We supply welding equipment to small tank builders, who turn their vessels on rolls and still guide the torch by hand. We need a column and boom welding manipulator on a rail trolley, for girth and straight seams.

1. The boom moves in and out by 4 m and up and down by 4 m. The torch must reach seams from 1.1 to 4.4 m above the floor.
2. The boom's end carries 200 kg at full reach, with the column turned any way, because some customers will fit heavier heads.
3. Sag at full reach stays within 2 mm per metre, or 10 mm in all.
4. Welding speed is adjustable from 200 to 1,000 mm/min along the boom and along the track. Lifting runs at 800 mm/min or more.
5. From a hand control, the welder can correct the torch by at least 80 mm across the seam and 80 mm in height.
6. One person turns the column by hand, half a turn either way, and locks it.
7. It travels at least 2.8 m on 6 m of our standard track: 30 kg/m light rail, 108 mm high with a 60 mm head. The gauge is open. It must not tip or leave the rails.
8. If the lift fails, the boom drops no more than 0.5 m.
9. The machine passes under lamps at 6.6 m. It is erected in a bay with a 5 t crane and a hook height of 9 m; the crane must be able to lift the complete machine.
10. Supply is 380 V three-phase, from one 16 A and one 32 A socket. A stop button ends all motion and the arc.
11. It works indoors, among grinding dust and spatter.
12. We expect 40 a year. Our shop saws, drills, turns, welds and grinds, and cuts plate up to 3 m long. It has no long planer.
13. Price matters, but this is a middle-range machine. Customers must be able to repair it with stock parts.

## Design

**What 200 kg at five metres does**

Four metres of boom stroke puts the torch about 5.0 m from the column's axis, and the boom's end face at 4.70 m. I reckon with a 320 kg boom, whose centre is then 2.11 m out. The moment on the column is 9.81 × (200 × 4.70 + 320 × 2.11) = 15.8 kN m. This sizes the guides, the slewing ring and the trolley.

The worst tipping case is the boom turned over the nearer rail. The column stands 100 mm off the track's middle, so that rail is 0.67 m away. Payload and boom tip with 9.81 × (200 × 4.03 + 320 × 1.44) = 12.4 kN m. The rest, at least 2,800 kg at about 0.70 m, holds with 19 kN m, a factor of 1.5. Over the other rail there is more in hand. A gauge of 1,540 mm and a wheelbase of 2,160 mm are therefore enough without floor ballast. Four hooks reach under the rail heads in case of a knock.

**Sections for column and boom**

A box welded from plate could be tapered, but its plates would be 5 m long and our table cuts 3 m. Each plate would need a joint in a running length that has to be straight. Sawn hollow section avoids this: 350 × 350 × 10 for the column and 140 × 220 × 8 for the boom, both S355.

At the front rollers the loaded boom sees about 14 kN m. On the box alone (I ≈ 36 × 10⁶ mm⁴) that is 14 × 10⁶ × 110 / (36 × 10⁶) = 43 MPa. The box as a whole is strong enough; stiffness is the issue. But the rails stand 26 mm beside the boom's web and 50 mm beside the column's, and how the rollers bend the walls there has still to be worked out. The column's size comes from what must run inside it.

**Eight vee rollers**

Flat rails need separate rollers for each direction, at least eight an axis. A vee roller holds both directions, so four an axis do. The rails are 30 mm hexagon bar in C45, welded on by one flat. Two flanks are ground after the weldment is straightened, which needs no planer.

The boom's rollers stand 700 mm apart. Moments about the rear one give (3.14 × 2.46 + 1.96 × 5.05) / 0.7 = 25 kN on the front one. The column's rollers, 620 mm apart in height, see 15.8 / 0.62 = 25.5 kN. Each roller has two 32008 taper bearings of 71 kN static rating. The 40 mm journal carries the load 23 mm from its step: 25,500 × 23 / 6,283 = 93 MPa, easy for 42CrMo4.

The shafts are eccentric by 1.5 mm, to take out play and to tilt the boom upward. Oiled felts wipe dust from the rails beyond every roller.

**Lifting with a counterweight**

Saddle, boom and payload come to about 780 kg. Lifted directly over a 20-tooth sprocket of 81 mm radius, they need 780 × 9.81 × 0.081 = 620 N m, more than the gearbox's 600 N m before friction. A 530 kg steel weight inside the column leaves 250 kg, or 200 N m. The weight must stay lighter than the empty saddle and boom, about 580 kg, or a stripped gearbox would let it pull them up.

Two 16B chains of 60 kN run from saddle to weight. Each normally holds 3.8 kN. A 750:1 double worm gearbox with a brake motor gives 1,400 / 750 × 508 = 948 mm/min.

**Catching the boom**

A toothed safety strip would catch sooner, but it means another 4 m of accurate steel. The brief allows a 0.5 m drop, so nine 80 mm holes in the column's front, 440 mm apart, will do if the catch swings in fast enough. The chains pull on the catch itself and hold its nose clear. When they go slack, a spring throws it in.

The column's wall yields under the nose at 300 kN at most. The 25 mm pin then sees 300,000 / (2 × 491) = 306 MPa in shear, so it is of 42CrMo4. Bending comes on top: that sum is missing and may call for a thicker pin. The column needs repair after an arrest. Two tubes at the column's foot crumple under a falling counterweight.

**Half a turn each way**

A fixed stop has width, so it would take some degrees from the full turn. Here a pin under the column throws a pivoted dog against one of two rubber buffers, which gives the full 180° either way. The loaded boom at 1 m/s at its end carries about 150 J; each buffer takes 200 J.

Three M20 hand screws clamp the column to the seat. At 5 kN each and a friction of 0.3 they hold 3 × 5 × 0.3 × 0.35 = 1.6 kN m. A 100 N push at the torch brings 0.5 kN m.

**Boom and trolley drives**

The boom has a module 3 rack, two 2 m catalogue lengths end to end, and a 20-tooth catalogue pinion. At 225:1 it runs at 1,400 / 225 × 188.5 = 1,173 mm/min. The roller loads add up to 45 kN; at 2 % drag the drive needs 0.9 kN and has 4 kN. The boom runs level, and friction in its rollers and gearbox holds it, so there is no brake.

On the trolley, 400:1 on 200 mm wheels gives 2,199 mm/min. Rolling 3.5 t at 2 % takes 0.7 kN, against 3 kN available. A tube joins both front wheels, so that one unloaded wheel does not stop the machine. The left wheels have 62 mm treads and guide; the right ones have 78 mm treads and tolerate an uneven gauge.

**Fine correction at the torch**

Moving the whole boom for a few millimetres would be slow and coarse. Two small crossed screw slides of 100 mm stroke do it from the pendant, with 300 N each. The torch also swivels by hand from -15° to 45°.

**Cables**

Power source, cooler and cabinet ride on the column. Only mains, work lead, argon, the travel cables and an earth braid cross the slewing ring, through a 100 mm hole. A loop of slack in a tray under the deck takes the twist. Three drag chains serve trolley, saddle and boom.

The stop buttons act on a safety relay, which drops two main contactors in series: the drives lose power, the brakes close and two arc relays in series open. With only one of each, a stuck contact would defeat the stop. The safety relay allows a start only when all four have dropped.

**Making 40 a year**

No part repays a special tool at this number. Plate is laser or plasma cut, sections are sawn, and round parts are turned or sawn from bar. The slewing ring's seats are ground after welding. Gearboxes, motors, ring, chains, bearings, rack, pinion and electrical units are catalogue parts.

**Erecting and servicing**

1. Bolt the slewing ring to the trolley, set the trolley on its rails and bolt on the column.
2. Lower the counterweight in from the top and rest it on a bar through the column.
3. Slide the saddle on over the top and prop it; fit cap, lift drive and chains.
4. Feed in the boom, then fit its drive, the torch head, the cabinet and the cables.

The same bar holds the counterweight while a chain is changed. A plugged hole in the foot gives a socket access to the ring's inner screws as the column turns.

**Check against the brief**

1. Strokes: met. The limit switches trip 20 to 25 mm before either end, so there are 4,050 mm between the hard stops, which leaves at least 4,000 mm; with 4,000 mm between the stops each stroke would be over 40 mm short. Torch height is met: with the height slide's stroke the tip covers about 0.98 to 5.03 m at every tilt.
2. Payload: met by calculation for the boom's overall bending, the lift and tipping, with the load's centre at the end face; not shown for the walls under the rails. Rail flanks, roller clamping, slewing ring, welds and trolley are to be proof-loaded.
3. Sag: missed. The payload bends the boom with its rails by only about 5 mm, but saddle, column walls and trolley also give. I estimate 12 mm with the torch alone and 32 mm with 200 kg, still to be tested. Setting the roller pairs 1 mm up and 1 mm down lifts the end by about 13 mm, but sinks the rack 0.9 mm into its pinion. The rack is therefore set as much higher on the boom: its 10 mm holes give the M8 bolts 1 mm either way. The height slide takes up some of the rest. That leaves 32 - 13 = 19 mm: saddle, the column's side walls and trolley must be stiffened until at least 9 mm of it are gone in a test with 200 kg, once each one's share is worked out.
4. Speeds: top speeds met. Even running at 200 mm/min is to be tested, and so is lowering the bare boom at full reach, where its own weight must overcome the rollers' friction while the sprockets raise the counterweight.
5. Correction: met in height and across seams that run along the boom, with 100 mm of stroke each. Fine correction is missed across seams at right angles to the boom: there only the boom's own drive can correct, and how finely it does so is to be tested. For such seams the torch arm needs a bracket that turns the cross slide along the boom; how far it must stand out to clear the boom's end, and how the torch lead then runs, have to be worked out.
6. Turning: the range is met; the hand force and the clamps' grip are to be tested.
7. Travel: met, about 3,160 mm between the limit switches. Tipping factor 1.5.
8. Drop: for slack chains the hole pitch gives 440 mm, but a catch slow to swing adds to it, so this is to be tested, as is the shock of an arrest at full reach on rollers and hooks. That shock must be calculated first: 300 kN is 39 times the weight of saddle, boom and payload. Missed if a worm wheel strips: the counterweight keeps the chains taut and the catch stays out. There is no overspeed trip. The sprocket shaft needs an overspeed brake, sized to stop the loaded boom within 0.5 m.
9. Height and mass: met, 6.01 m and about 3,685 kg with rails and welding units. The highest lifts in erection, counterweight and saddle over the column's top, reach about 6.8 m of the hook's 9 m. Lifting it complete: missed, as the lifting lugs lie below the machine's centre of mass and it could turn over on them. Lifting eyes must go on the column's head, with its foot and the ring's bolts checked for the hanging trolley; how the slings pass the lift motor has to be worked out.
10. Supply: met; the three drive motors draw 5.6 A together from the 16 A socket; the power source gives 400 A at 26 V, or 10.4 kW, where 32 A supply 21 kVA. Stop: met; if one contactor or arc relay sticks, the second one in series still opens, and the safety relay refuses the next start.
11. Dust: felts and seals are fitted, but the torch slides' rods and screws lie open and need covers; wear of the unhardened rails is to be tested.
12. Shop: partly met. No plate is longer than 2.5 m and nothing needs a planer, but folding, milling and hardening must be bought in.
13. Price: not costed yet; a priced parts list is due before release. Repair: partly met. Motors, gearboxes, chains and bearings are stock items. So are rack and pinion, though the rack must be drilled and the pinion bored, recessed and keyed. Vee rollers, track wheels, guide pads and felts must come from us; may they stay our own spares?

**A boom that can still run down**

Five changes are not in the model below yet: sprocket brake, lifting eyes, stiffening, the cross slide's bracket and the torch slides' covers. They hold up its release.

design.py (build123d, millimetres) builds the pieces and their assembly, and ends with product, the parts list, where each made piece names the folder of its shop programs. Its other words: bodies: what moves as one, the first standing still; joins: how the copies of a body hold; joints: a tree, each at 0 in the pose drawn; stops: copies that meet at the end of a range; couples: gears, screws, belts and cables; followers: pushed along until they touch; springs: their two ends; cables: drawn only; order: each copy with the way it comes from, and how far; show: about six seconds of the product at work; stands: false if it is held, hung or bolted down; mounted: what a wall, door or bench holds; pushed: stays until it is moved on; slings: cloth or cord fast to two bodies; carries: the load of its use; yearly: how many are made in a year; spec: the ratings, loads, sizes and flows of such a product; drives: what moves each axis; tools: tool points with their payload; unit: two parts of one bought reducer or screw. Part 1 of 5:

FILE: design.py
"""Column and boom welding manipulator, 4 x 4 m, on a rail trolley. The origin lies on the floor under the column."""
import math
from collections import namedtuple

from build123d import *


RIGHT, LEFT, BACK, FRONT, UP, DOWN = (1, 0, 0), (-1, 0, 0), (0, 1, 0), (0, -1, 0), (0, 0, 1), (0, 0, -1)
SIDES = (-1, 1)
ON_BASE, HANGING = (Align.CENTER, Align.CENTER, Align.MIN), (Align.CENTER, Align.CENTER, Align.MAX)

# Standard fasteners
PITCH = {3: 0.5, 4: 0.7, 5: 0.8, 6: 1, 8: 1.25, 10: 1.5, 12: 1.75, 14: 2, 16: 2, 20: 2.5, 24: 3}  # ISO 261
CLEAR = {3: 3.4, 4: 4.5, 5: 5.5, 6: 6.6, 8: 9, 10: 11, 12: 13.5, 16: 17.5, 20: 22}  # ISO 273
HEX_HEAD = {8: (13, 5.3), 10: (16, 6.4), 12: (18, 7.5), 14: (21, 8.8), 16: (24, 10), 20: (30, 12.5), 24: (36, 15)}  # ISO 4017
CAP_HEAD = {3: (5.5, 2.5), 4: (7, 3), 5: (8.5, 4), 6: (10, 5), 8: (13, 6), 10: (16, 8), 16: (24, 14)}  # ISO 4762
Key = namedtuple("Key", "wide high long in_shaft in_hub")  # DIN 6885 A
AXLE_KEY, PINION_KEY, HUB_KEY = Key(12, 8, 80, 5, 3.3), Key(8, 7, 40, 4, 3.3), Key(8, 7, 90, 4, 3.3)
Clip = namedtuple("Clip", "groove_d thick groove_w rim_d")  # DIN 471
CLIP_6, CLIP_25 = Clip(5.7, 0.7, 0.8, 9), Clip(23.9, 1.2, 1.3, 30)
LEAD_IN, SHAFT_END = 1, 4
DOWEL_FIT, BUSH_FIT = 0.03, 0.04  # interference
WASHER_5, WASHER_8, WASHER_10, WASHER_16 = (10, 5.3, 1), (16, 8.4, 1.6), (20, 10.5, 2), (30, 17, 3)  # ISO 7089
WEDGE_WASHER_6, WEDGE_WASHER_12 = (13.5, 6.5, 2.5), (19.5, 13, 2)  # DIN 25201
VENT_D, DRILL_POINT = 8, 0.3

# Track: 30 kg/m light rail, GB/T 11264
GAUGE, TRACK_X = 1540, 100
RAIL_H, RAIL_HEAD, RAIL_WEB, RAIL_FOOT = 108, 60, 12, 108
RAIL_L, RAIL_ANCHOR_PITCH, RAIL_ANCHOR_GAUGE = 6000, 500, 78
TRAVEL = (-800, 2400)  # toward the front
STOP_L, STOP_W, STOP_H, STOP_BOLTS, STOP_THREAD = 80, 40, 60, (44, 20), 14

# Trolley
TROLLEY_L, DECK_Z, DECK_T, WELD_LAND = 2500, 490, 6, 6
FRAME_Z = DECK_Z - DECK_T
SIDE_W, SIDE_H, CHEEK_T = 150, 160, 15
CHEEK_DROP, CHEEK_KNEE, CHEEK_WAIST, CHEEK_HOLE = 80, 930, 760, 60
END_BEAM, END_BEAM_WALL = 100, 5
CROSS_W, CROSS_H, CROSS_WALL, CROSS_AT = 100, 150, 6, 250
BEAM_L, SIDE_GAP = GAUGE - SIDE_W, SIDE_W - 2 * CHEEK_T
END_BEAM_Y = TROLLEY_L / 2 - WELD_LAND - END_BEAM / 2
END_PLATE_T, END_PLATE_IN, END_PLATE_Z = 15, 10, 140
HOOK_W, HOOK_T, HOOK_TOP, HOOK_BOTTOM = 116, 15, 360, 50
HOOK_PLAY, HOOK_SIDE_PLAY, HOOK_FINGER, HOOK_THROAT = 5, 10, 74, 36
HOOK_BOLTS, HOOK_BOLT_Z = (56, 90), 290
HOOK_Y = TROLLEY_L / 2 - END_PLATE_IN
LUG_T, LUG_OUT, LUG_R, LUG_HOLE, LUG_H = 15, 60, 42, 45, 118
BEAM_CAP, WHEEL_COVER, WHEEL_COVER_BOLTS = (108, 112, 10), (136, 300, 6), (96, 260)
WHEEL_HATCH = (80, 200)
SEAT_W, SEAT_L, SEAT_T = 950, 800, 20
SEAT_Z = DECK_Z + SEAT_T
CABLE_WAY, SLEEVE_D, SLEEVE_WALL, SLEEVE_L = 100, 114.3, 3.6, 80
LOOP_R, LOOP_BEND, LOOP_DROP = 190, 110, 80  # with a turn of slack under the deck, 2 m of each cable share the slew's twist
LOOP_TRAY_W, LOOP_TRAY_H, LOOP_TRAY_T, LOOP_TRAY_L = 560, 185, 2, 460
WHEEL_D, WHEEL_W, FLANGE_H, FLANGE_ANGLE, WHEELBASE = 200, 104, 18, 10, 2160
TREAD_W, WIDE_TREAD_W = 62, 78  # the left rail guides; the right wheels let the gauge stray by 8 either way
FLANGE_FLARE, AXLE_Z = FLANGE_H * math.tan(math.radians(FLANGE_ANGLE)), RAIL_H + WHEEL_D / 2
AXLE_D, AXLE_END, AXLE_INBOARD, AXLE_PIN_AT, AXLE_PIN, AXLE_CHAMFER = 40, 130, 185, 160, 12, 0.5
AXLE_GROUND_D, WHEEL_BORE = AXLE_D - 0.01, AXLE_D - 0.05  # ground bar h6; the wheel, S7, goes on warm
PIPE_D, PIPE_WALL, CROSS_SHAFT_END, SPACER_PLAY = 48.3, 4, 135, 0.4
UCF_SIDE, UCF_BOLTS, UCF_FLANGE, UCF_HUB, UCF_RING_D, UCF_RING, UCF_SCREW_AT = 130, 102, 16, 36, 51.8, (2, 51.2), 43  # UCF208
DRIVE_SPACER_D, DRIVE_SPACER_L = 25, 40

# Geared motors: worm boxes by centre distance, IEC 80 B14 motors
WormBox = namedtuple("WormBox", "centres half below wide hub neck worm_d journal bearing_d worm_bearing_d bore")
LIFT_BOX = WormBox(90, 105, 60, 58, 72, 40, 40, 50, 90, 62, 0)
TRAVEL_BOX = WormBox(80, 88, 50, 58, 66, 8, 36, 55, 90, 52, AXLE_D)
REACH_BOX = WormBox(63, 72, 40, 42, 52, 8, 32, 40, 68, 52, 25)
PRIMARY_BOX = WormBox(50, 58, 35, 34, 42, 14, 30, 35, 55, 47, 25)
WORM_JOURNAL, BOX_WALL, BOX_BEARING_W = 25, 7, 15
BOX_FLANGE_OUT, BOX_FLANGE_T, BOX_FOOT_T, BOX_FOOT_BOLTS = 18, 12, 20, (160, 170)
PLANETARY_D, PLANETARY_L, SUN_D, PLANET_D = 120, 90, 10, 40
MOTOR_D, MOTOR_FRAME_L, MOTOR_L, MOTOR_FLANGE_D, MOTOR_SHAFT_D, MOTOR_SHAFT_L = 156, 175, 250, 120, 19, 40
STATOR_D, ROTOR_D, STACK = 124, 70, (55, 135)
MOTOR_GLAND = (0, 96, 140)
PRIMARY_RATIO, PLANETARY_RATIO, LIFT_RATIO, TRAVEL_RATIO, REACH_RATIO = 15, 10, 50, 40, 15

# Slew: crossed roller slewing ring 110.25.560.03, JB/T 2300, with plain holes inside and tapped ones outside
RING_D, RING_H = 662, 75
RING_BORE, RACE_D, RING_STEP, RING_ROLLER, RING_ROLLERS = 458, 560, 10, 25, 64
OUTER_CIRCLE, INNER_CIRCLE, RING_BOLTS, RING_HOLE, RING_THREAD = 626, 494, 20, 18, 32
SEAT_RING, FOOT_RING, RING_PAD_T, RING_PAD_STOCK = (556, 460), (660, 570), 5.5, 0.5  # both are faced flat within 0.1 after welding
RING_DOWEL, RING_DOWEL_L, RING_DOWEL_OUT, RING_DOWEL_PLAY = 10, 35, 15, 0.1  # three centre each ring
RING_GAP = RING_H + 2 * RING_PAD_T
FOOT_D, FOOT_T = 750, 25
FOOT_Z = SEAT_Z + RING_GAP + FOOT_T
LOCK_R, LOCK_ANGLES, LOCK_L = 350, (90, 210, 330), 150
SHOE_D, SHOE_H, SHOE_FLOOR, LOCK_POINT_D, ACCESS_D = 32, 16, 6, 15, 40
LOCK_OPEN = 360 * (RING_GAP - SHOE_H) / PITCH[20]
SLEW_PIN_R, SLEW_PIN_D, SLEW_PIN_L = 195, 50, 65
DOG_AT, DOG_W, DOG_TAIL, DOG_NOSE, DOG_PIVOT, DOG_PLAY, DOG_STOP_AT = 95, 50, 22, 120, 25, 0.5, 50
DOG_POST_D, DOG_CLIP_Z = DOG_PIVOT + 0.06, DOG_W + DOG_PLAY
BUFFER_D, BUFFER_L, BUFFER_STUD, BUFFER_Z, BUFFER_BLOCK = 63, 50, 20, 35, (50, 25, 65)  # each takes 200 J: the loaded boom at 1 m/s brings 155
DOG_SWING = math.degrees(math.asin((DOG_W + SLEW_PIN_D) / 2 / (SLEW_PIN_R - DOG_AT)))

# Column: one hollow section, as the cutting table is shorter than its plates
COLUMN, COLUMN_L = 350, 5050
COLUMN_WALL = 10
FACE, COLUMN_TOP = COLUMN / 2, FOOT_Z + COLUMN_L
CATCH_HOLE_D, CATCH_HOLE_PITCH, CATCH_HOLES, CATCH_HOLE_Z = 80, 440, 9, 1570
OUTLET_D, OUTLET_Z = 70, 670
PARK_HOLE_D = 40  # a bar through it and the catch hole opposite carries the counterweight while a chain is changed
PARK_HOLE_Z = CATCH_HOLE_Z + 5 * CATCH_HOLE_PITCH - (CATCH_HOLE_D - PARK_HOLE_D) / 2
BRAID_X, BRAID_Z, EARTH_X, EARTH_Z = -10, 860, (120, 80), 1080
BUNDLE_D, BUNDLE_OUT, BUNDLE_Y, BUNDLE_Z = 72, 80, -275, 3500
GUIDE_AF, GUIDE_STOCK = 30, 0.5  # hexagon bar; its running flanks are ground on the straightened weldment, not planed
GUSSET_H, GUSSET_W, GUSSET_TOP, GUSSET_KNEE, GUSSET_T, GUSSET_AT = 340, 105, 30, 130, 12, 55
POST_D, POST_X = 25, 220
CAP_T, CAP_W, CAP_OVER, TONGUE_W, TONGUE_Y = 20, 420, 10, 220, -285
CAP_BAR_W, CAP_BAR_H, CAP_BAR_L, CAP_BAR_Y, CAP_BOLT_PITCH = 30, 40, 200, 50, 70
CHAIN_SLOT = (46, 40)
CONDUIT_D, CONDUIT_WALL, CONDUIT_L, CONDUIT_X, CONDUIT_Z = 33.7, 4, 3400, 100, 2060
PLATFORM_W, PLATFORM_H, PLATFORM_Z = 1000, 40, 695
PLATFORM_L, PLATFORM_T, PLATFORM_Y = 600, 4, 720
BEARER_W, BEARER_H, BEARER_WALL, BEARER_X, BEARER_PAD, BEARER_PAD_X = 40, 60, 4, 135, (70, 130, 10), 125
BEARER_L = PLATFORM_Y + PLATFORM_L / 2 - FACE
PLATFORM_TOP = PLATFORM_Z + PLATFORM_T
WELDER, WELDER_X, COOLER, COOLER_X = (290, 540, 450), -345, (190, 480, 370), 325
UNIT_FOOT_D, UNIT_FOOT_H, UNIT_FOOT_IN, UNIT_THREAD = 40, 20, (30, 40), 16

# Saddle; heights count from the boom's middle
BOOM_Z = 1680
LIFT = (-570, 3480)
SADDLE_W, SADDLE_H, SADDLE_CORNER, WINDOW_W, WINDOW_H, WINDOW_R = 850, 780, 40, 430, 450, 50
SADDLE_T, SADDLE_GAP = 40, 15
SADDLE_BACK = -FACE - SADDLE_GAP
SADDLE_FRONT, SADDLE_MID = SADDLE_BACK - SADDLE_T, SADDLE_BACK - SADDLE_T / 2
SHOULDER_FOOT, SHOULDER_TOP, SHOULDER_Z, HORN_X = 195, 140, 445, 100
HORN_Z = COLUMN_TOP - BOOM_Z - LIFT[1]
POST_L = BOOM_Z + LIFT[0] - SADDLE_H / 2 - FOOT_Z
WIRE_HOLE_D, WIRE_HOLE, SADDLE_EARTH = 30, (385, 255), (-350, 340)

# Fall arrest. The column's wall yields under the nose at 300 kN at most, which the pin bears; the catch's sizes count from its pivot
CATCH_T, CATCH_SLOT, CATCH_SLOT_Z, CATCH_Z, CATCH_DROP = 30, 34, 303, 465, 150
CATCH_PIN, CATCH_BOSS, CATCH_HEEL, CATCH_THROAT, CATCH_NOSE, CATCH_SWING = 25, 27, 48, 12, 28, 13
CATCH_PIN_D, CATCH_TOP = CATCH_PIN - 0.05, 42
CLIP_SEAT_D, CLIP_SEAT_DEPTH, CLIP_PLAY = 36, 2, 0.2  # the horn's cut edges are spot-faced under the pin's circlips
CATCH_CLIP_X = HORN_X - CLIP_SEAT_DEPTH + CLIP_PLAY
CHAIN_BAR_L, CHAIN_BAR_H = 330, 30
CHAIN_BAR_W, CHAIN_LEVER, CHAIN_BAR_Z, CHAIN_BAR_PLAY = 40, 50, 8, 1.5
SPRING_D, SPRING_WIRE, SPRING_IN_CATCH, SPRING_IN_KEEPER, SPRING_FREE, SPRING_COILS, SPRING_DROP = 20, 3, 22, 23, 68, 9, 85
SPRING_SEAT, SPRING_ROOM = 6, 8  # above its seat the catch's pocket is a slot, so that its rim swings clear of the spring
KEEPER_L, KEEPER_W, KEEPER_H, KEEPER_BOLTS = 100, 40, 80, 68
KEEPER_NOTCH = CATCH_HEEL - SADDLE_T / 2

# Vee rollers, each on an eccentric shaft and two greased taper roller bearings 32008, back to back
ROLLER_D, ROLLER_W, ROLLER_ROOT_D, ROLLER_LIP, ROLLER_LIP_D = 120, 56, 90, 8, 61
ROLLER_OUT, ROLLER_PLAY, ROLLER_ROOT_GAP = 70, 0.05, 2
ROLLER_OFF = GUIDE_AF + ROLLER_ROOT_GAP + ROLLER_ROOT_D / 2
VEE_SLOPE = math.tan(math.radians(30))
GUIDE_CREST = (GUIDE_AF / 2 - 2 * GUIDE_STOCK) * VEE_SLOPE
VEE_ROOT = GUIDE_CREST - ROLLER_ROOT_GAP * VEE_SLOPE + ROLLER_PLAY
VEE_RIM = VEE_ROOT + (ROLLER_D - ROLLER_ROOT_D) / 2 * VEE_SLOPE
BEARING_BORE, BEARING_D, BEARING_W, CUP_W, CUP_BORES, CONE_RIBS = 40, 68, 19, 14.5, (56, 63), (47, 54)
JOURNAL_D, BEARING_SEAT_D = BEARING_BORE - 0.02, BEARING_D - 0.03  # g6 under the standing cones, P7 round the turning cups
ECCENTRIC, SHANK_HOLE, SHANK_D, SHANK_L, STUD, STUD_L, STUD_RELIEF, STUD_CHAMFER = 1.5, 60, 59.9, 38, 24, 58, (19.5, 6), 2
COLLAR_D, STEP_D, STEP_L, JOURNAL_L, JOURNAL_THREAD, SHAFT_SLOT = 75, 48, 1, 43, 28, (5, 4)
SHIELD_D, SHIELD_T, CAP_SPIGOT = BEARING_D - 0.6, 6, (BEARING_BORE - 0.1, 2)  # shaft and cap each close the bore with a gap seal
CONE_OUT = ROLLER_LIP / 2 + BEARING_W
JOURNAL_AT = ROLLER_OUT - CONE_OUT
STUD_WASHER_T, JAM_NUT_T, STUD_NUT_T = 15, 12, 21.5
LIFT_ROLLER_Z, BOOM_ROLLER_X = 310, 350
COLUMN_RAIL_Y, BOOM_RAIL_Y = SADDLE_BACK + ROLLER_OUT, SADDLE_FRONT - ROLLER_OUT

# An oil-soaked felt beyond each roller wipes and oils the rail
WIPER_FROM, WIPER_OUT, WIPER_W, WIPER_SCREWS, WIPER_BAR, WIPER_COVER_T = 75, 35, 50, 26, (30, 10), 3
FELT_T, FELT_PRESS = 8, 0.5

# Lift chains: ISO 606 16B-1
CHAIN_X, CHAIN_Y = 140, SADDLE_MID - CHAIN_LEVER
CHAIN_PITCH, CHAIN_ROLLER, CHAIN_PIN, CHAIN_PIN_L, CHAIN_PLATE_H, CHAIN_INSIDE, CHAIN_INNER_W = 25.4, 15.88, 8.28, 36.1, 21, 17.02, 25.45
SPROCKET_TEETH, SPROCKET_T, SPROCKET_HUB_D, SPROCKET_L, SPROCKET_BORE = 20, 16.2, 100, 45, 40
SPROCKET_R = CHAIN_PITCH / 2 / math.sin(math.pi / SPROCKET_TEETH)
SPROCKET_Y, SPROCKET_Z = CHAIN_Y + SPROCKET_R, COLUMN_TOP + CAP_T + BOX_FOOT_T + LIFT_BOX.below + LIFT_BOX.centres
FRONT_LINKS, REAR_LINKS, END_LINKS, REAR_CHAIN_Y = 143, 28, 2, SPROCKET_Y + SPROCKET_R
ANCHOR, ANCHOR_L, ANCHOR_HEAD_D, ANCHOR_HEAD_L, ANCHOR_EYE, ANCHOR_EYE_D, ANCHOR_RELIEF, ANCHOR_CHAMFER, ANCHOR_NUT_T = 16, 80, 25, 42, 30, 8.5, (13, 4), 1.5, 14.8

# Counterweight
WEIGHT_W, WEIGHT_D, WEIGHT_H, WEIGHT_R = 290, 310, 760, 20
WEIGHT_GROOVE = (50, 35)  # it passes the nose of the engaged catch
WEIGHT_STOP_L, WEIGHT_STOP_X = 150, 108  # two tubes crumple under a falling weight, and keep it off the cables
YOKE_L, YOKE_W, YOKE_H, YOKE_BOLTS, YOKE_ENGAGED = 320, 50, 40, 160, 30
YOKE_TOP = SPROCKET_Z - REAR_LINKS * CHAIN_PITCH - ANCHOR_EYE - ANCHOR_L + YOKE_ENGAGED
WEIGHT_Z = YOKE_TOP - YOKE_H - WEIGHT_H / 2
PAD_L, PAD_W, PAD_T, PAD_R, PAD_LEAD, PAD_PLAY = 100, 38, 20, 12, 3, 2
PAD_BOLT_AT, PAD_BOLTS, PAD_WASHER = 138, 40, (23, 8.4, 4)
PAD_OUT = FACE - COLUMN_WALL - PAD_PLAY
PAD_X = PAD_OUT - PAD_L / 2

# Boom: one hollow section, like the column
BOOM_L, BOOM_H, BOOM_TAIL, BOOM_RAIL_L = 5150, 220, -2720, 4910
BOOM_W, BOOM_WALL, BOOM_GAP = 140, 8, 40
REACH = (-1800, 2250)
BOOM_BACK, BOOM_TIP = SADDLE_FRONT - BOOM_GAP, BOOM_TAIL + BOOM_L
BOOM_Y = BOOM_BACK - BOOM_W / 2
TAIL_T, TIP_T, TIP_BOLTS, TIP_HOLE_D, TIP_HOLE_Z = 6, 15, (76, 56), 40, -72
NAME_PLATE, NAME_PLATE_AT, NAME_PLATE_SCREWS = (400, 76, 2), (400, -46), (380, 56)
DRAIN_D, DRAIN_AT = 30, (2320, -72)
INLET_D, INLET_X, INLET_Y = 50, -205, BOOM_Y - 25
HAND_HOLE_D, HAND_HOLE_X, HAND_HOLE_Z = 90, (INLET_X, BOOM_TIP - 75), -15
TORCH_COUPLING_D, SLIDE_COUPLING_D, HEAD_COUPLING_L, HEAD_COUPLING_X, HEAD_COUPLING_Y = 32, 15, 80, BOOM_TIP - 240, (25, -10, -30)
MODULE, PINION_TEETH, PINION_W, PINION_X, PINION_Z, BACKLASH, PRESSURE_ANGLE = 3, 20, 30, -310, 20, 0.15, 20
PINION_HOLE, PINION_COLLAR_D, PINION_OUT, PINION_HUB_D, PINION_HUB_L, PINION_SINK_D = 80, 32, 2, 45, 20, 38
GUARD_W, GUARD_H, GUARD_T, GUARD_L = 88, 67, 3, 32
PINION_R, RACK_PITCH = MODULE * PINION_TEETH / 2, MODULE * math.pi
RACK, RACK_TEETH, RACK_BOLTS, RACK_BOLT_UP, RACK_LEAD = 30, 432, 16, 15, 240
RACK_HOLE = 10  # lets the rack be set 1 higher or lower, as the boom's tilt needs
RACK_L, RACK_X = RACK_TEETH * RACK_PITCH, PINION_X - RACK_LEAD * RACK_PITCH
BOOM_STOP_Z = 50
BOOM_STOP_X = (-SADDLE_W / 2 - REACH[1] - STOP_W / 2, SADDLE_W / 2 - REACH[0] + STOP_W / 2)

# Limit switches, which trip 20 to 25 before the hard stops
SWITCH_W, SWITCH_T, SWITCH_L, SWITCH_SCREWS, SWITCH_NOSE, SWITCH_TIP, SWITCH_STROKE, SWITCH_TRAVEL = 30, 25, 64, 21, 10, 46, 4, 6
STRIKER_L, STRIKER_FLAT, STRIKER_RAMP, STRIKER_H, STRIKER_FOOT, STRIKER_T, STRIKER_SCREWS = 110, 36, 20, 13, 4, 12, 94
LIFT_SWITCH_Z, REACH_SWITCH_Z, TRAVEL_SWITCH_Y = (-25, 25), (-35, -75), (1225, -1225)
RISER_L, RISER_H, RISER_T = 100, 100, 20
STAND, STAND_T, STAND_L, STAND_ANCHORS = 100, 10, 130, (60, 80)
SWITCH_OFF = STRIKER_H - SWITCH_STROKE + SWITCH_TIP
LIFT_SWITCH_X, REACH_SWITCH_Y, TRAVEL_SWITCH_Z = FACE + SWITCH_OFF, BOOM_BACK + SWITCH_OFF, STAND + SWITCH_OFF
SLACK_SWITCH_OUT = KEEPER_NOTCH + SWITCH_TIP - SWITCH_STROKE  # the catch's heel holds it pressed while the chains pull
LIFT_STRIKERS = [(SADDLE_BACK + RISER_H + SWITCH_T / 2, BOOM_Z + z + end) for z, end in zip(LIFT_SWITCH_Z, LIFT)]
REACH_STRIKERS = [((SADDLE_W + SWITCH_T) / 2 - end, z) for z, end in zip(REACH_SWITCH_Z, REACH)]
JUNCTION, JUNCTION_AT, TROLLEY_JUNCTION_AT, JUNCTION_SCREWS = (64, 80, 45), (365, 70), (-580, 400), 80

DRAG_PITCH, DRAG_H, DRAG_W, DRAG_WINDOW, DRAG_BEND_LINKS = 70, 45, 80, 20, 6
DRAG_WALL, DRAG_WEB, DRAG_SLIT, DRAG_BAR = 1.5, 6, 2, 36
FLOOR_PLATE, FLOOR_PLATE_HOLES = (100, 160, 12), 124
PLUG_D, PLUG_L, PLUG_X, PLUG_Y, COUPLING_D, COUPLING_X = 70, 150, (220, 330, -220), -3400, 18, 130
PLUG_16, PLUG_32 = (56, 26.5, 5), (63.5, 30.3, 6)  # shroud, pin circle and pins, IEC 60309
DRAG_R = DRAG_PITCH / 2 / math.sin(math.pi / 2 / DRAG_BEND_LINKS)
DRAG_FOOT_AT, DRAG_FOOT_T, DRAG_SCREWS, DRAG_COMB = 75, 5, 20, (6, 14, 7)
BOOM_LINKS = (19, 17)
FLOOR_LINKS, COLUMN_LINKS = (7, 33), (26, 5)
TRAY_L, TRAY_H = 2440, 25
TRAY_W, TRAY_T, TRAY_Y = 94, 3, BOOM_Y - 48
OUTRIGGER, OUTRIGGER_WALL, OUTRIGGER_OVER, COLUMN_DRAG_Y = 50, 5, 40, 255
OUTRIGGER_X = -SADDLE_W / 2 - OUTRIGGER / 2
OUTRIGGER_Z = BOOM_Z + BOOM_H / 2 + TRAY_T + 2 * DRAG_R - OUTRIGGER / 2
DRAG_GUIDE_W, DRAG_GUIDE_T, DRAG_GUIDE_L, DRAG_GUIDE_OVER = 120, 6, 2250, 40
DRAG_GUIDE_X = -SADDLE_W / 2 + DRAG_H + 2 * DRAG_R
DRAG_GUIDE_Z = OUTRIGGER_Z + (COLUMN_LINKS[0] - COLUMN_LINKS[1]) * DRAG_PITCH

# Torch head
ARM, ARM_L = 40, 120
ARM_WALL, ARM_PLATE_T, ARM_FLANGE, ARM_PAD = 4, 10, (116, 96), (100, 70)
SLIDE_W, SLIDE_H, SLIDE_STROKE, SLIDE_END, CARRIAGE_L, CARRIAGE_TOP = 76, 48, 100, 15, 50, 54
SLIDE_BACK, SLIDE_AXIS, CARRIAGE_GAP, SLIDE_SCREWS, SLIDE_SINK = 12, 30, 2, (60, 23), (9.5, 6)
SLIDE_L = SLIDE_STROKE + CARRIAGE_L + 2 * SLIDE_END
ROD_D, ROD_AT, BUSH_D, LEAD_D, LEAD, LEAD_HOLE, LEAD_END_D, LEAD_NUT = 10, 24, 14, 10, 2, 11, 6, (18, 25)
LEAD_END_ROOM = 1  # the gearhead takes the screw's thrust, and its far end floats in the bush
SLIDE_MOTOR_D, SLIDE_MOTOR_L, SLIDE_MOTOR_FLANGE, SLIDE_MOTOR_SCREWS = 30, 56, (34, 4), 26
TORCH_SET, SET_SCREW_L = -40, 10
HOLDER_OUT, HOLDER_W, HOLDER_H, HOLDER_FOOT, HOLDER_FILLET = 65, 20, 36, 12, 7.5
SWIVEL_W, SWIVEL_L, SWIVEL_BORE_AT, SWIVEL_THREAD, SWIVEL_ENDS = 40, 62, 42, 21, (-15, 45)
SWIVEL_PIN, SWIVEL_PIN_L, SWIVEL_PIN_R, SWIVEL_GROOVE = 5, 14, 13, (6, 5)
TORCH_D, TORCH_UP, TORCH_DOWN, TORCH_TILT = 24, 45, 150, 30

# Control cabinet behind the column; places count from the middle of its back, seen from its door
CABINET_W, CABINET_H, CABINET_D, CABINET_T, CABINET_X = 500, 650, 200, 1.5, 20
CABINET_Y, CABINET_BOLTS, CARRIER_L = FACE + BOOM_W, (140, 540), 60
SEAM_GAP, SEAL_T, SEAL_FREE = 0.1, 1, 1.25
PANEL_W, PANEL_H, PANEL_T, PANEL_SPACER = 450, 580, 4, 10
PANEL_TOP = CABINET_T + SEAL_T + PANEL_SPACER + PANEL_T
DIN_L, DIN_W, DIN_H, DIN_PITCH, DIN_SCREWS = 420, 35, 7.5, 170, 400  # EN 60715
GLAND_D, GLANDS, GLAND_PITCH, GLAND_OUT = 20, 11, 36, 45
DOOR_D, DOOR_GAP, DOOR_SWING, HINGE_D, HINGE_L, HINGE_AT, HINGE_OUT = 20, 3, 180, 12, 60, 220, 10
HINGE_CLIP_Z = HINGE_L / 2 + 0.5
GASKET_W, GASKET_H, GASKET_GRIP, GASKET_SLOT = 8, 4.5, 6, 1.3
BUTTON_HOLE, BUTTON_PITCH, BUTTON_UP = 22.5, 80, 60  # IEC 60947-5-1
LOCK_HOLE, LOCK_IN, LOCK_TAB = 22.5, 45, (20, 40, 3)
LOCK_DEPTH = 36
CLAMP_OUT, CLAMP_AT = 27.5, (-60, 138)
Module = namedtuple("Module", "wide high deep row places")
INVERTER, BREAKER, EARTH_BLOCK = Module(72, 150, 130, 1, (-160, -80, 0)), Module(54, 85, 70, 0, (-165, -109)), Module(42, 50, 42, -1, (-180,))
CONTACTOR, SLIDE_DRIVER = Module(45, 78, 85, 0, (-55, -8)), Module(22, 78, 85, 0, (27, 51))
SAFETY_RELAY = Module(22, 90, 100, 0, (111,))
RELAY, DC_SUPPLY, TERMINALS = Module(16, 78, 65, 0, (72, 90)), Module(40, 90, 100, 0, (145,)), Module(340, 50, 42, -1, (20,))
TRANSFORMER, TRANSFORMER_AT, TRANSFORMER_SCREWS = (84, 86, 90), (135, 240), (64, 72)
LUG_RING_T, LUG_BARREL_D, LUG_L, STUD_FLANGE_T = 1.5, 8, 26, 1
PENDANT, MAGNET_D, MAGNET_T = (70, 300, 55), 63, 14
COIL_R, COIL_AT, COIL_TURNS = 170, (10, 740), 4


# Features that many pieces share

def at(x, y, z, up=UP, along=None):
    """A place whose z axis points up, and whose x axis points along."""
    return Plane((x, y, z), x_dir=along or (BACK if up[0] else RIGHT), z_dir=up).location


def grid(wide, high):
    return [(x * wide / 2, y * high / 2) for x in SIDES for y in SIDES]


def pair(pitch):
    return [(s * pitch / 2, 0) for s in SIDES]


def circle_of(d, count):
    return [(d / 2 * math.cos(2 * math.pi * k / count), d / 2 * math.sin(2 * math.pi * k / count)) for k in range(count)]


def round_from(d, start, end, mode=Mode.ADD):
    """A cylinder on the z axis of each current place."""
    with Locations((0, 0, (start + end) / 2)):
        Cylinder(d / 2, abs(end - start), mode=mode)


def drilled(d, depth):
    round_from(d, 0, -depth, Mode.SUBTRACT)


def blind_tapped(d, depth):
    """A thread of that depth, and its core hole three pitches deeper."""
    drilled(d, depth)
    drilled(round(d - PITCH[d], 1), depth + 3 * PITCH[d])


def key_seat(key, shaft_d, z):
    with BuildSketch(Plane.YZ.offset(shaft_d / 2 - key.in_shaft)) as seat:
        with Locations((0, z)):
            SlotOverall(key.long, key.wide, rotation=90)
    extrude(seat.sketch, key.high, mode=Mode.SUBTRACT)


def keyed_bore(key, d, length):
    Cylinder(d / 2, 2 * length, mode=Mode.SUBTRACT)
    Box(d / 2 + key.in_hub, key.wide, 2 * length, align=(Align.MIN, Align.CENTER, Align.CENTER), mode=Mode.SUBTRACT)


def groove(root_d, start, end):
    with BuildSketch(Plane.XY.offset(start)) as band:
        Circle(root_d)
        Circle(root_d / 2, mode=Mode.SUBTRACT)
    extrude(band.sketch, end - start, mode=Mode.SUBTRACT)


def end_edges(builder):
    rings = builder.edges().filter_by(GeomType.CIRCLE).group_by(Axis.Z)
    return rings[0] + rings[-1]


def make_ring(d, bore, length):
    with BuildPart() as ring:
        with BuildSketch():
            Circle(d / 2)
            if bore:
                Circle(bore / 2, mode=Mode.SUBTRACT)
        extrude(amount=length)
    return ring.part


def make_hollow_section(wide, high, wall, length):
    with BuildPart() as section:
        with BuildSketch():
            RectangleRounded(wide, high, 2 * wall)
            RectangleRounded(wide - 2 * wall, high - 2 * wall, wall, mode=Mode.SUBTRACT)
        extrude(amount=length)
    return section.part


def folded_channel(plane, wide, high, t, length):
    """Sheet with two edges folded up, on a radius of one thickness."""
    with BuildSketch(plane) as section:
        with Locations((0, high)):
            RectangleRounded(wide, 2 * high, 2 * t)
            RectangleRounded(wide - 2 * t, 2 * (high - t), t, mode=Mode.SUBTRACT)
        Rectangle(wide, 2 * high, mode=Mode.INTERSECT)
    extrude(section.sketch, length / 2, both=True)


def folded_pan(wide, long, high, t):
    # The corner seams and their reliefs are welded shut; the beads are left out
    for plane, across, along in ((Plane.XZ, wide, long), (Plane.YZ, long, wide)):
        folded_channel(plane, across, high, t, along - 4 * t)
        with BuildSketch(plane) as walls:
            with Locations((0, high)), GridLocations(across - t, 0, 2, 1):
                Rectangle(t, high - 2 * t, align=(Align.CENTER, Align.MAX))
        extrude(walls.sketch, along / 2 - t - SEAM_GAP, both=True)


# Standard parts

def make_bolt(d, length):
    flats, high = HEX_HEAD[d]
    with BuildPart() as bolt:
        round_from(d, -length, 0)
        chamfer(bolt.edges().sort_by(Axis.Z)[0], 0.6)
        with BuildSketch():
            RegularPolygon(flats / 2, 6, major_radius=False)
        extrude(amount=high)
    return bolt.part


def make_cap_screw(d, length):
    head, key = CAP_HEAD[d]
    with BuildPart() as screw:
        round_from(d, -length, 0)
        round_from(head, 0, d)
        with BuildSketch(Plane.XY.offset(d)):
            RegularPolygon(key / 2, 6, major_radius=False)
        extrude(amount=-0.55 * d, mode=Mode.SUBTRACT)
    return screw.part


def make_set_screw(d, length):
    with BuildPart() as screw:
        round_from(d, -length, 0)
        with BuildSketch():
            RegularPolygon(d / 4, 6, major_radius=False)
        extrude(amount=-d / 2, mode=Mode.SUBTRACT)
    return screw.part


def make_nut(d, high, flats=None):
    with BuildPart() as nut:
        with BuildSketch():
            RegularPolygon((flats or HEX_HEAD[d][0]) / 2, 6, major_radius=False)
            Circle(d / 2, mode=Mode.SUBTRACT)
        extrude(amount=high)
    return nut.part


def make_dowel(d, length):
    with BuildPart() as dowel:
        round_from(d, 0, length)
        chamfer(end_edges(dowel), 0.5)
    return dowel.part


def make_key(key):
    with BuildPart() as part:
        with BuildSketch(Plane.YZ):
            SlotOverall(key.long, key.wide, rotation=90)
        extrude(amount=key.high)
    return part.part


def make_circlip(clip):
    with BuildPart() as ring:
        add(make_ring(max(clip.groove_d, clip.rim_d), min(clip.groove_d, clip.rim_d), clip.thick))
        Box(clip.rim_d, clip.groove_d / 6, 3 * clip.thick, align=(Align.MIN, Align.CENTER, Align.CENTER), mode=Mode.SUBTRACT)
    return ring.part


def make_grommet(hole, wall, blind=False):
    with BuildPart() as grommet:
        round_from(hole, -wall, 0)
        round_from(hole + 6, 0, 2)
        round_from(hole + 4, -wall - 2, -wall)
        round_from(hole - 4, -wall - 2, 0 if blind else 2, Mode.SUBTRACT)
    return grommet.part


def make_ribbed_plug(head_d, hole, cable_d=0):
    with BuildPart() as plug:
        round_from(head_d, 0, 4)
        round_from(hole - 2, -14, 0)
        with Locations((0, 0, -4), (0, 0, -8), (0, 0, -12)):
            round_from(hole + 0.8, 0, 2)  # ribs
        if cable_d:
            Hole(cable_d / 2)
    return plug.part


def make_earth_lug():
    with BuildPart() as lug:
        with BuildSketch():
            Circle(6)
            Rectangle(LUG_L - 10, LUG_BARREL_D - 2, align=(Align.MIN, Align.CENTER))
        extrude(amount=LUG_RING_T)
        Hole(3.2)
        with Locations(at(0, 0, LUG_BARREL_D / 2 + 0.1, RIGHT)):
            round_from(LUG_BARREL_D, LUG_L / 2, LUG_L)
    return lug.part


def make_bundle_clamp():
    with BuildPart() as clamp:
        round_from(6, -8, 0)
        round_from(12, 0, BUNDLE_OUT)
        with Locations(at(0, 0, BUNDLE_OUT, RIGHT)):
            Cylinder(BUNDLE_D / 2 + 4, 20)
            Box(BUNDLE_D + 36, 8, 20)  # ears
            Cylinder(BUNDLE_D / 2, 20, mode=Mode.SUBTRACT)
    return clamp.part


def make_earth_stud():
    with BuildPart() as stud:
        round_from(7.5, 0, STUD_FLANGE_T)
        round_from(6, 0, 12)
    return stud.part


# Track

RAIL_STOP_Y = (-HOOK_Y - HOOK_T - TRAVEL[1] - STOP_L / 2, HOOK_Y + HOOK_T - TRAVEL[0] + STOP_L / 2)
RAIL_Y = sum(RAIL_STOP_Y) / 2
RAIL_TAPS = [(x, stop - RAIL_Y + y, RAIL_H) for stop in RAIL_STOP_Y for y, x in grid(*STOP_BOLTS)]


def make_floor_rail():
    with BuildPart() as rail:
        with BuildSketch(Plane.XZ) as section:
            Polygon((0, 0), (RAIL_FOOT / 2, 0), (RAIL_FOOT / 2, 8), (RAIL_WEB / 2, 19), (RAIL_WEB / 2, 77), (RAIL_HEAD / 2, 84), (RAIL_HEAD / 2, RAIL_H), (0, RAIL_H), align=None)
            mirror(about=Plane.YZ)
            fillet([v for v in section.vertices() if abs(v.X) == RAIL_WEB / 2 or v.X and v.Y == RAIL_H], 8)
        extrude(amount=RAIL_L / 2, both=True)
        with Locations(*RAIL_TAPS):
            drilled(8, STOP_THREAD)
        with GridLocations(RAIL_ANCHOR_GAUGE, RAIL_ANCHOR_PITCH, 2, RAIL_L // RAIL_ANCHOR_PITCH):  # for M12 floor anchors
            Hole(CLEAR[12] / 2)
    return rail.part


def make_stop_block():
    with BuildPart() as block:
        Box(STOP_L, STOP_W, STOP_H, align=ON_BASE)
        with GridLocations(*STOP_BOLTS, 2, 2):
            Hole(CLEAR[8] / 2)
    return block.part


def make_striker_stand():
    """An angle along z; its leg along x lies on the floor."""
    with BuildPart() as stand:
        with BuildSketch():
            Rectangle(STAND, STAND_T, align=Align.MIN)
            Rectangle(STAND_T, STAND, align=Align.MIN)
        extrude(amount=STAND_L / 2, both=True)
        with Locations(at(STAND_T / 2, STAND, 0, BACK)), GridLocations(0, STRIKER_SCREWS, 1, 2):
            blind_tapped(4, 10)
        with Locations(at(STAND_ANCHORS[0], STAND_T, 0, BACK)), GridLocations(0, STAND_ANCHORS[1], 1, 2):  # for M12 floor anchors
            Hole(CLEAR[12] / 2)
    return stand.part


# Trolley

def flange_holes(box):
    """Holes of a worm box's output flange."""
    return [(s * (box.half + 18), y) for s in SIDES for y in (12, 55)]


def make_side_cheek():
    top, end = FRAME_Z - AXLE_Z, TROLLEY_L / 2
    with BuildPart() as cheek:
        with BuildSketch():
            Polygon((0, top - SIDE_H), (CHEEK_WAIST, top - SIDE_H), (CHEEK_KNEE, -CHEEK_DROP), (end, -CHEEK_DROP), (end, top), (0, top), align=None)
            mirror(about=Plane.YZ)
        extrude(amount=CHEEK_T)
        with GridLocations(WHEELBASE, 0, 2, 1):
            Hole(CHEEK_HOLE / 2)
            with GridLocations(UCF_BOLTS, UCF_BOLTS, 2, 2):
                Hole(14 / 2)
    return cheek.part


def make_drive_cheek():
    with BuildPart() as cheek:
        add(make_side_cheek())
        with Locations(*[(x - WHEELBASE / 2, -y) for x, y in flange_holes(TRAVEL_BOX)]):
            Hole(10 / 2)
        with Locations(*[(y, TRAVEL_SWITCH_Z - AXLE_Z) for y in TRAVEL_SWITCH_Y]), GridLocations(SWITCH_SCREWS, 0, 2, 1):
            Hole(4 / 2)
        with Locations((TROLLEY_JUNCTION_AT[0], TROLLEY_JUNCTION_AT[1] - AXLE_Z)), GridLocations(JUNCTION_SCREWS, 0, 2, 1):
            Hole(4 / 2)
    return cheek.part


def make_beam_end_plate():
    with BuildPart() as plate:
        with BuildSketch():
            with Locations((0, END_PLATE_Z - HOOK_BOLT_Z)):
                Rectangle(SIDE_GAP, FRAME_Z - END_PLATE_Z, align=(Align.CENTER, Align.MIN))
        extrude(amount=END_PLATE_T)
        with GridLocations(*HOOK_BOLTS, 2, 2):
            Hole(12 / 2)
    return plate.part


def make_beam_cap():
    with BuildPart() as cap:
        with BuildSketch():
            RectangleRounded(*BEAM_CAP[:2], 10)
        extrude(amount=BEAM_CAP[2])
    return cap.part


def make_rail_hook():
    with BuildPart() as hook:
        with BuildSketch() as outline:
            with Locations((0, HOOK_BOTTOM - HOOK_BOLT_Z)):
                RectangleRounded(HOOK_W, HOOK_TOP - HOOK_BOTTOM, 10, align=(Align.CENTER, Align.MIN))
                Rectangle(HOOK_THROAT, RAIL_H, mode=Mode.SUBTRACT)
            with Locations((0, HOOK_FINGER - HOOK_BOLT_Z)):  # room for the rail's head
                RectangleRounded(RAIL_HEAD + 2 * HOOK_SIDE_PLAY, RAIL_H + HOOK_PLAY - HOOK_FINGER, 8, align=(Align.CENTER, Align.MIN), mode=Mode.SUBTRACT)
        extrude(outline.sketch, HOOK_T)
        with GridLocations(*HOOK_BOLTS, 2, 2):
            Hole(CLEAR[12] / 2)
    return hook.part


def make_end_beam():
    with BuildPart() as beam:
        add(make_hollow_section(END_BEAM, END_BEAM, END_BEAM_WALL, BEAM_L))
        with Locations(at(0, -END_BEAM / 2, BEAM_L / 2, FRONT)), GridLocations(DRAG_SCREWS, 0, 2, 1):
            drilled(5, END_BEAM_WALL)
    return beam.part


def make_tie_beam(length=2 * CROSS_AT - CROSS_W):
    with BuildPart() as beam:
        add(make_hollow_section(CROSS_W, CROSS_H, CROSS_WALL, length))
        with Locations(at(0, 0, length / 2, BACK)):
            drilled(VENT_D, CROSS_H)
    return beam.part


def make_cross_beam():
    with BuildPart() as beam:
        add(make_tie_beam(BEAM_L))
        with Locations(*[at(y + CROSS_AT, -CROSS_H / 2, BEAM_L / 2 - TRACK_X + x, FRONT) for x, y in ((BRAID_X, -CROSS_AT), (0, BUNDLE_Y))]):
            drilled(6, CROSS_WALL)
    return beam.part


def make_deck():
    with BuildPart() as deck:
        Box(GAUGE + SIDE_W - 2 * WELD_LAND, TROLLEY_L - 2 * WELD_LAND, DECK_T, align=ON_BASE)
        with Locations((-TRACK_X, 0)):
            Hole(CABLE_WAY / 2)
        with Locations((-GAUGE / 2, -WHEELBASE / 2)):
            Box(*WHEEL_HATCH, DECK_T, align=ON_BASE, mode=Mode.SUBTRACT)
            fillet(deck.edges(Select.LAST).filter_by(Axis.Z), 20)
            with GridLocations(*WHEEL_COVER_BOLTS, 2, 2):
                Hole(8 / 2)
    return deck.part


def make_wheel_cover():
    with BuildPart() as cover:
        with BuildSketch():
            RectangleRounded(*WHEEL_COVER[:2], 10)
        extrude(amount=WHEEL_COVER[2])
        with GridLocations(*WHEEL_COVER_BOLTS, 2, 2):
            Hole(CLEAR[8] / 2)
    return cover.part


def make_loop_tray():
    with BuildPart() as tray:
        folded_channel(Plane.XZ, LOOP_TRAY_W, LOOP_TRAY_H, LOOP_TRAY_T, LOOP_TRAY_L)
    return tray.part


def make_cable_sleeve():
    return make_ring(SLEEVE_D, SLEEVE_D - 2 * SLEEVE_WALL, SLEEVE_L)


SEAT_DOWELS = [(y, -x) for x, y in circle_of(RING_BORE - RING_DOWEL - RING_DOWEL_PLAY, 3)]
FOOT_DOWELS = circle_of(RING_D + RING_DOWEL + RING_DOWEL_PLAY, 3)


def make_seat_plate():
    with BuildPart() as seat:
        with BuildSketch():
            RectangleRounded(SEAT_W, SEAT_L, 10)
        extrude(amount=SEAT_T)
        Hole(CABLE_WAY / 2)
        with PolarLocations(INNER_CIRCLE / 2, RING_BOLTS):
            Hole(16 / 2)
        with Locations((0, DOG_AT)):
            Hole(DOG_PIVOT / 2)
        with Locations(*SEAT_DOWELS):
            Hole((RING_DOWEL - DOWEL_FIT) / 2)
    return seat.part


def make_seat_ring(diameters=SEAT_RING, circle=INNER_CIRCLE):
    with BuildPart() as ring:
        add(make_ring(*diameters, RING_PAD_T))
        with PolarLocations(circle / 2, RING_BOLTS):
            Hole(RING_HOLE / 2)
    return ring.part


def make_lifting_lug():
    slant = LUG_R * math.sqrt(0.5)
    with BuildPart() as lug:
        with BuildSketch():
            with BuildLine():
                eye = CenterArc((LUG_OUT, -LUG_R), LUG_R, -45, 135)
                Polyline(eye @ 1, (0, 0), (0, -LUG_H), (LUG_OUT + LUG_R + 2 * slant - LUG_H, -LUG_H), eye @ 0)
            make_face()
        extrude(amount=LUG_T, dir=UP)
        with Locations((LUG_OUT, -LUG_R)):
            Hole(LUG_HOLE / 2)
    return lug.part


def make_wheel(tread=TREAD_W):
    rim = WHEEL_D / 2 + FLANGE_H
    with BuildPart() as wheel:
        Cylinder(rim, WHEEL_W)
        Hole(WHEEL_BORE / 2)
        chamfer(end_edges(wheel), LEAD_IN)
        with BuildSketch(Plane.XZ):
            Polygon((WHEEL_D / 2, -tread / 2), (rim, -tread / 2 - FLANGE_FLARE), (rim, tread / 2 + FLANGE_FLARE), (WHEEL_D / 2, tread / 2), align=None)
        revolve(axis=Axis.Z, mode=Mode.SUBTRACT)
        keyed_bore(AXLE_KEY, WHEEL_BORE, WHEEL_W)
    return wheel.part


def make_wide_wheel():
    return make_wheel(WIDE_TREAD_W)


TRAVEL_BOX_AT = SIDE_W / 2 + DRIVE_SPACER_L + BOX_FLANGE_OUT + TRAVEL_BOX.hub


def make_idle_axle(outboard=AXLE_END, inboard=AXLE_END):
    with BuildPart() as axle:
        round_from(AXLE_GROUND_D, -inboard, outboard)
        chamfer(end_edges(axle), AXLE_CHAMFER)
        key_seat(AXLE_KEY, AXLE_D, 0)
    return axle.part


def make_driven_axle(outboard=AXLE_END):
    with BuildPart() as axle:
        add(make_idle_axle(outboard, AXLE_INBOARD))
        with Locations(at(0, 0, -AXLE_PIN_AT, RIGHT)):
            Hole(AXLE_PIN / 2)
    return axle.part


def make_drive_axle():
    with BuildPart() as axle:
        add(make_driven_axle(TRAVEL_BOX_AT + TRAVEL_BOX.hub))
        key_seat(AXLE_KEY, AXLE_D, TRAVEL_BOX_AT)
    return axle.part


def make_wheel_spacer():
    return make_ring(PIPE_D, PIPE_D - 2 * PIPE_WALL, (SIDE_W - WHEEL_W) / 2 + UCF_RING[0] - SPACER_PLAY)


def make_cross_shaft():
    length = GAUGE - 2 * CROSS_SHAFT_END
    with BuildPart() as shaft:
        add(make_ring(PIPE_D, PIPE_D - 2 * PIPE_WALL, length))
        with Locations(*[at(0, 0, length / 2 + s * (GAUGE / 2 - AXLE_PIN_AT), RIGHT) for s in SIDES]):
            Hole(AXLE_PIN / 2)
    return shaft.part


def make_drive_spacer():
    return make_ring(DRIVE_SPACER_D, CLEAR[10], DRIVE_SPACER_L)


def make_wheel_bearing_housing():
    with BuildPart() as housing:
        with BuildSketch():
            RectangleRounded(UCF_SIDE, UCF_SIDE, (UCF_SIDE - UCF_BOLTS) / 2)
        extrude(amount=UCF_FLANGE)
        with Locations((0, 0, UCF_FLANGE)):
            Cone(50, 46, UCF_HUB - UCF_FLANGE, align=ON_BASE)
        with Locations(at(0, 0, 26, RIGHT)):
            round_from(7, 40, 58)  # grease nipple
        with GridLocations(UCF_BOLTS, UCF_BOLTS, 2, 2):
            Hole(8)
        Hole(UCF_RING_D / 2 + 0.05)
        round_from(72, 0, 10, Mode.SUBTRACT)
        round_from(72, 32, UCF_HUB, Mode.SUBTRACT)
        round_from(70.1, 14.95, 27.05, Mode.SUBTRACT)  # raceway
    return housing.part

UCF_SCREWS = [Rot(0, 0, angle) * at(AXLE_GROUND_D / 2, 0, UCF_SCREW_AT, RIGHT) for angle in (120, 240)]


def make_wheel_bearing_ring():
    with BuildPart() as ring:
        round_from(UCF_RING_D, *UCF_RING)
        round_from(70, 15, 27)  # row of balls
        Hole(AXLE_D / 2)
        with Locations(*UCF_SCREWS):
            Cylinder(8 / 2, 20, mode=Mode.SUBTRACT)
    return ring.part


# Geared motors. A worm box's output turns about z; its worm lies along x, below it, and is driven from +x.

def worm_axis(box):
    return at(0, -box.centres, 0, RIGHT)


def make_worm_housing(box):
    low, wheel_d = box.centres + box.below, 2 * box.centres - box.worm_d
    with BuildPart() as housing:
        with BuildSketch() as side:
            with Locations((0, (box.half - low) / 2)):
                Rectangle(2 * box.half, box.half + low)
            fillet(side.vertices().group_by(Axis.Y)[-1], box.half / 2)
            fillet(side.vertices().group_by(Axis.Y)[0], BOX_WALL)
        extrude(amount=box.wide, both=True)
        with Locations((0, -low, 0), (0, box.half, 0)), Locations(*[(0, 0, k * box.wide / 3) for k in range(-2, 3)]):
            Box(2 * box.half, 6, box.wide / 6, mode=Mode.SUBTRACT)  # cooling ribs
        Cylinder(box.bearing_d / 2 + 14, 2 * box.hub - 8)  # output covers
        Cylinder(box.journal / 2 + 8, 2 * box.hub)  # oil seals
        with PolarLocations(box.bearing_d / 2 + 7, 6):
            Cylinder(4, 2 * box.hub - 2)
        with Locations(worm_axis(box)):
            round_from(2 * box.below - 4, -box.half - 5, box.half + box.neck)  # end cover and input neck
            round_from(box.worm_bearing_d - 6, -box.half - 9, 0)
            with PolarLocations(box.below - 8, 6):
                round_from(8, -box.half - 9, -box.half)
            round_from(box.worm_bearing_d, -box.half, box.half, Mode.SUBTRACT)
            round_from(WORM_JOURNAL + 1, 0, box.half + box.neck, Mode.SUBTRACT)
        Cylinder(wheel_d / 2 + 6, 2 * (box.hub - 8 - BOX_BEARING_W), mode=Mode.SUBTRACT)  # oil bath
        Cylinder(box.bearing_d / 2, 2 * (box.hub - 8), mode=Mode.SUBTRACT)
        Hole(box.journal / 2 + 0.5)
    return housing.part


def make_flanged_worm_housing(box, side, spigot_d=0):
    face = side * (box.hub + BOX_FLANGE_OUT)
    with BuildPart() as housing:
        with BuildSketch(Plane.XY.offset(face)):
            with Locations((0, 10)):
                RectangleRounded(2 * box.half + 64, 120, 14)
            with Locations(*flange_holes(box)):
                Circle(CLEAR[10] / 2, mode=Mode.SUBTRACT)
        extrude(amount=-side * BOX_FLANGE_T)
        round_from(box.bearing_d + 26, face, side * (box.hub - 4))
        if spigot_d:
            round_from(spigot_d, face + side * 5, face)
        Hole(box.journal / 2 + 8)
        add(make_worm_housing(box))
    return housing.part


def make_footed_worm_housing(box):
    with BuildPart() as housing:
        with BuildSketch(Plane.XZ.offset(box.centres + box.below)):
            RectangleRounded(2 * box.half, BOX_FOOT_BOLTS[1] + 32, 12)
            with GridLocations(*BOX_FOOT_BOLTS, 2, 2):
                Circle(CLEAR[12] / 2, mode=Mode.SUBTRACT)
        extrude(amount=BOX_FOOT_T)
        add(make_worm_housing(box))
        with Locations(*[(-box.half / 2, box.half + 4, s * (box.wide - 4)) for s in SIDES]):  # lifting eyes
            Cylinder(26, 24)
            with Locations((0, 8)):
                Cylinder(9, 24, mode=Mode.SUBTRACT)
        with Locations(at(-box.half, 25 - box.centres, 0, LEFT)):  # front cover, with its boss and bolts
            round_from(160, 0, 10)
            round_from(90, 10, 18)
            with PolarLocations(66, 8, 22.5):
                round_from(13, 10, 16)
        with Locations(at(0, box.half, 0, BACK)):  # breather
            round_from(16, -4, 30)
            round_from(28, 30, 48)
    return housing.part


def make_worm_bearings(box):
    with BuildPart() as bearings:
        for s in SIDES:
            seat = (s * (box.hub - 8 - BOX_BEARING_W), s * (box.hub - 8))
            round_from(box.bearing_d, *seat)
            round_from(box.journal + 0.1, *seat, Mode.SUBTRACT)
            with Locations(worm_axis(box)):
                seat = (s * (box.half - BOX_BEARING_W), s * box.half)
                round_from(box.worm_bearing_d, *seat)
                round_from(WORM_JOURNAL + 0.1, *seat, Mode.SUBTRACT)
    return bearings.part


def make_worm_wheel(box, key):
    with BuildPart() as wheel:
        Cylinder(box.centres - box.worm_d / 2 - 0.2, 0.8 * box.worm_d)  # to its pitch circle
        Cylinder(box.journal / 2 + 5, 2 * (box.hub - 8 - BOX_BEARING_W) - 0.2)
        Cylinder(box.journal / 2, 2 * box.hub)
        if box.bore:
            keyed_bore(key, box.bore, box.hub)
        else:  # a solid shaft with a keyed seat and a tapped hole at each end
            end = CHAIN_X + SPROCKET_T / 2
            Cylinder(box.journal / 2, 2 * (end - SPROCKET_L))
            Cylinder(SPROCKET_BORE / 2, 2 * end - 1)
            chamfer(end_edges(wheel), LEAD_IN)
            with Locations(at(0, 0, end), at(0, 0, -end, DOWN)):
                with Locations((SPROCKET_BORE / 2 - key.in_shaft + key.high / 2, 0, -SPROCKET_L / 2)):
                    Box(key.high, key.wide, SPROCKET_L - 8)
                drilled(12, 32)
    return wheel.part


def make_worm(box, beyond=0):
    """The worm runs on into the stage before it, or is bored for the motor's shaft."""
    end = box.half + box.neck + beyond - 2
    with BuildPart() as worm:
        with Locations(worm_axis(box)):
            round_from(WORM_JOURNAL, 1 - box.half, end)
            Cylinder(box.worm_d / 2, 2 * (box.half - BOX_BEARING_W) - 0.2)  # to its pitch circle
            if not beyond:
                round_from(MOTOR_SHAFT_D, end - MOTOR_SHAFT_L, end, Mode.SUBTRACT)
    return worm.part
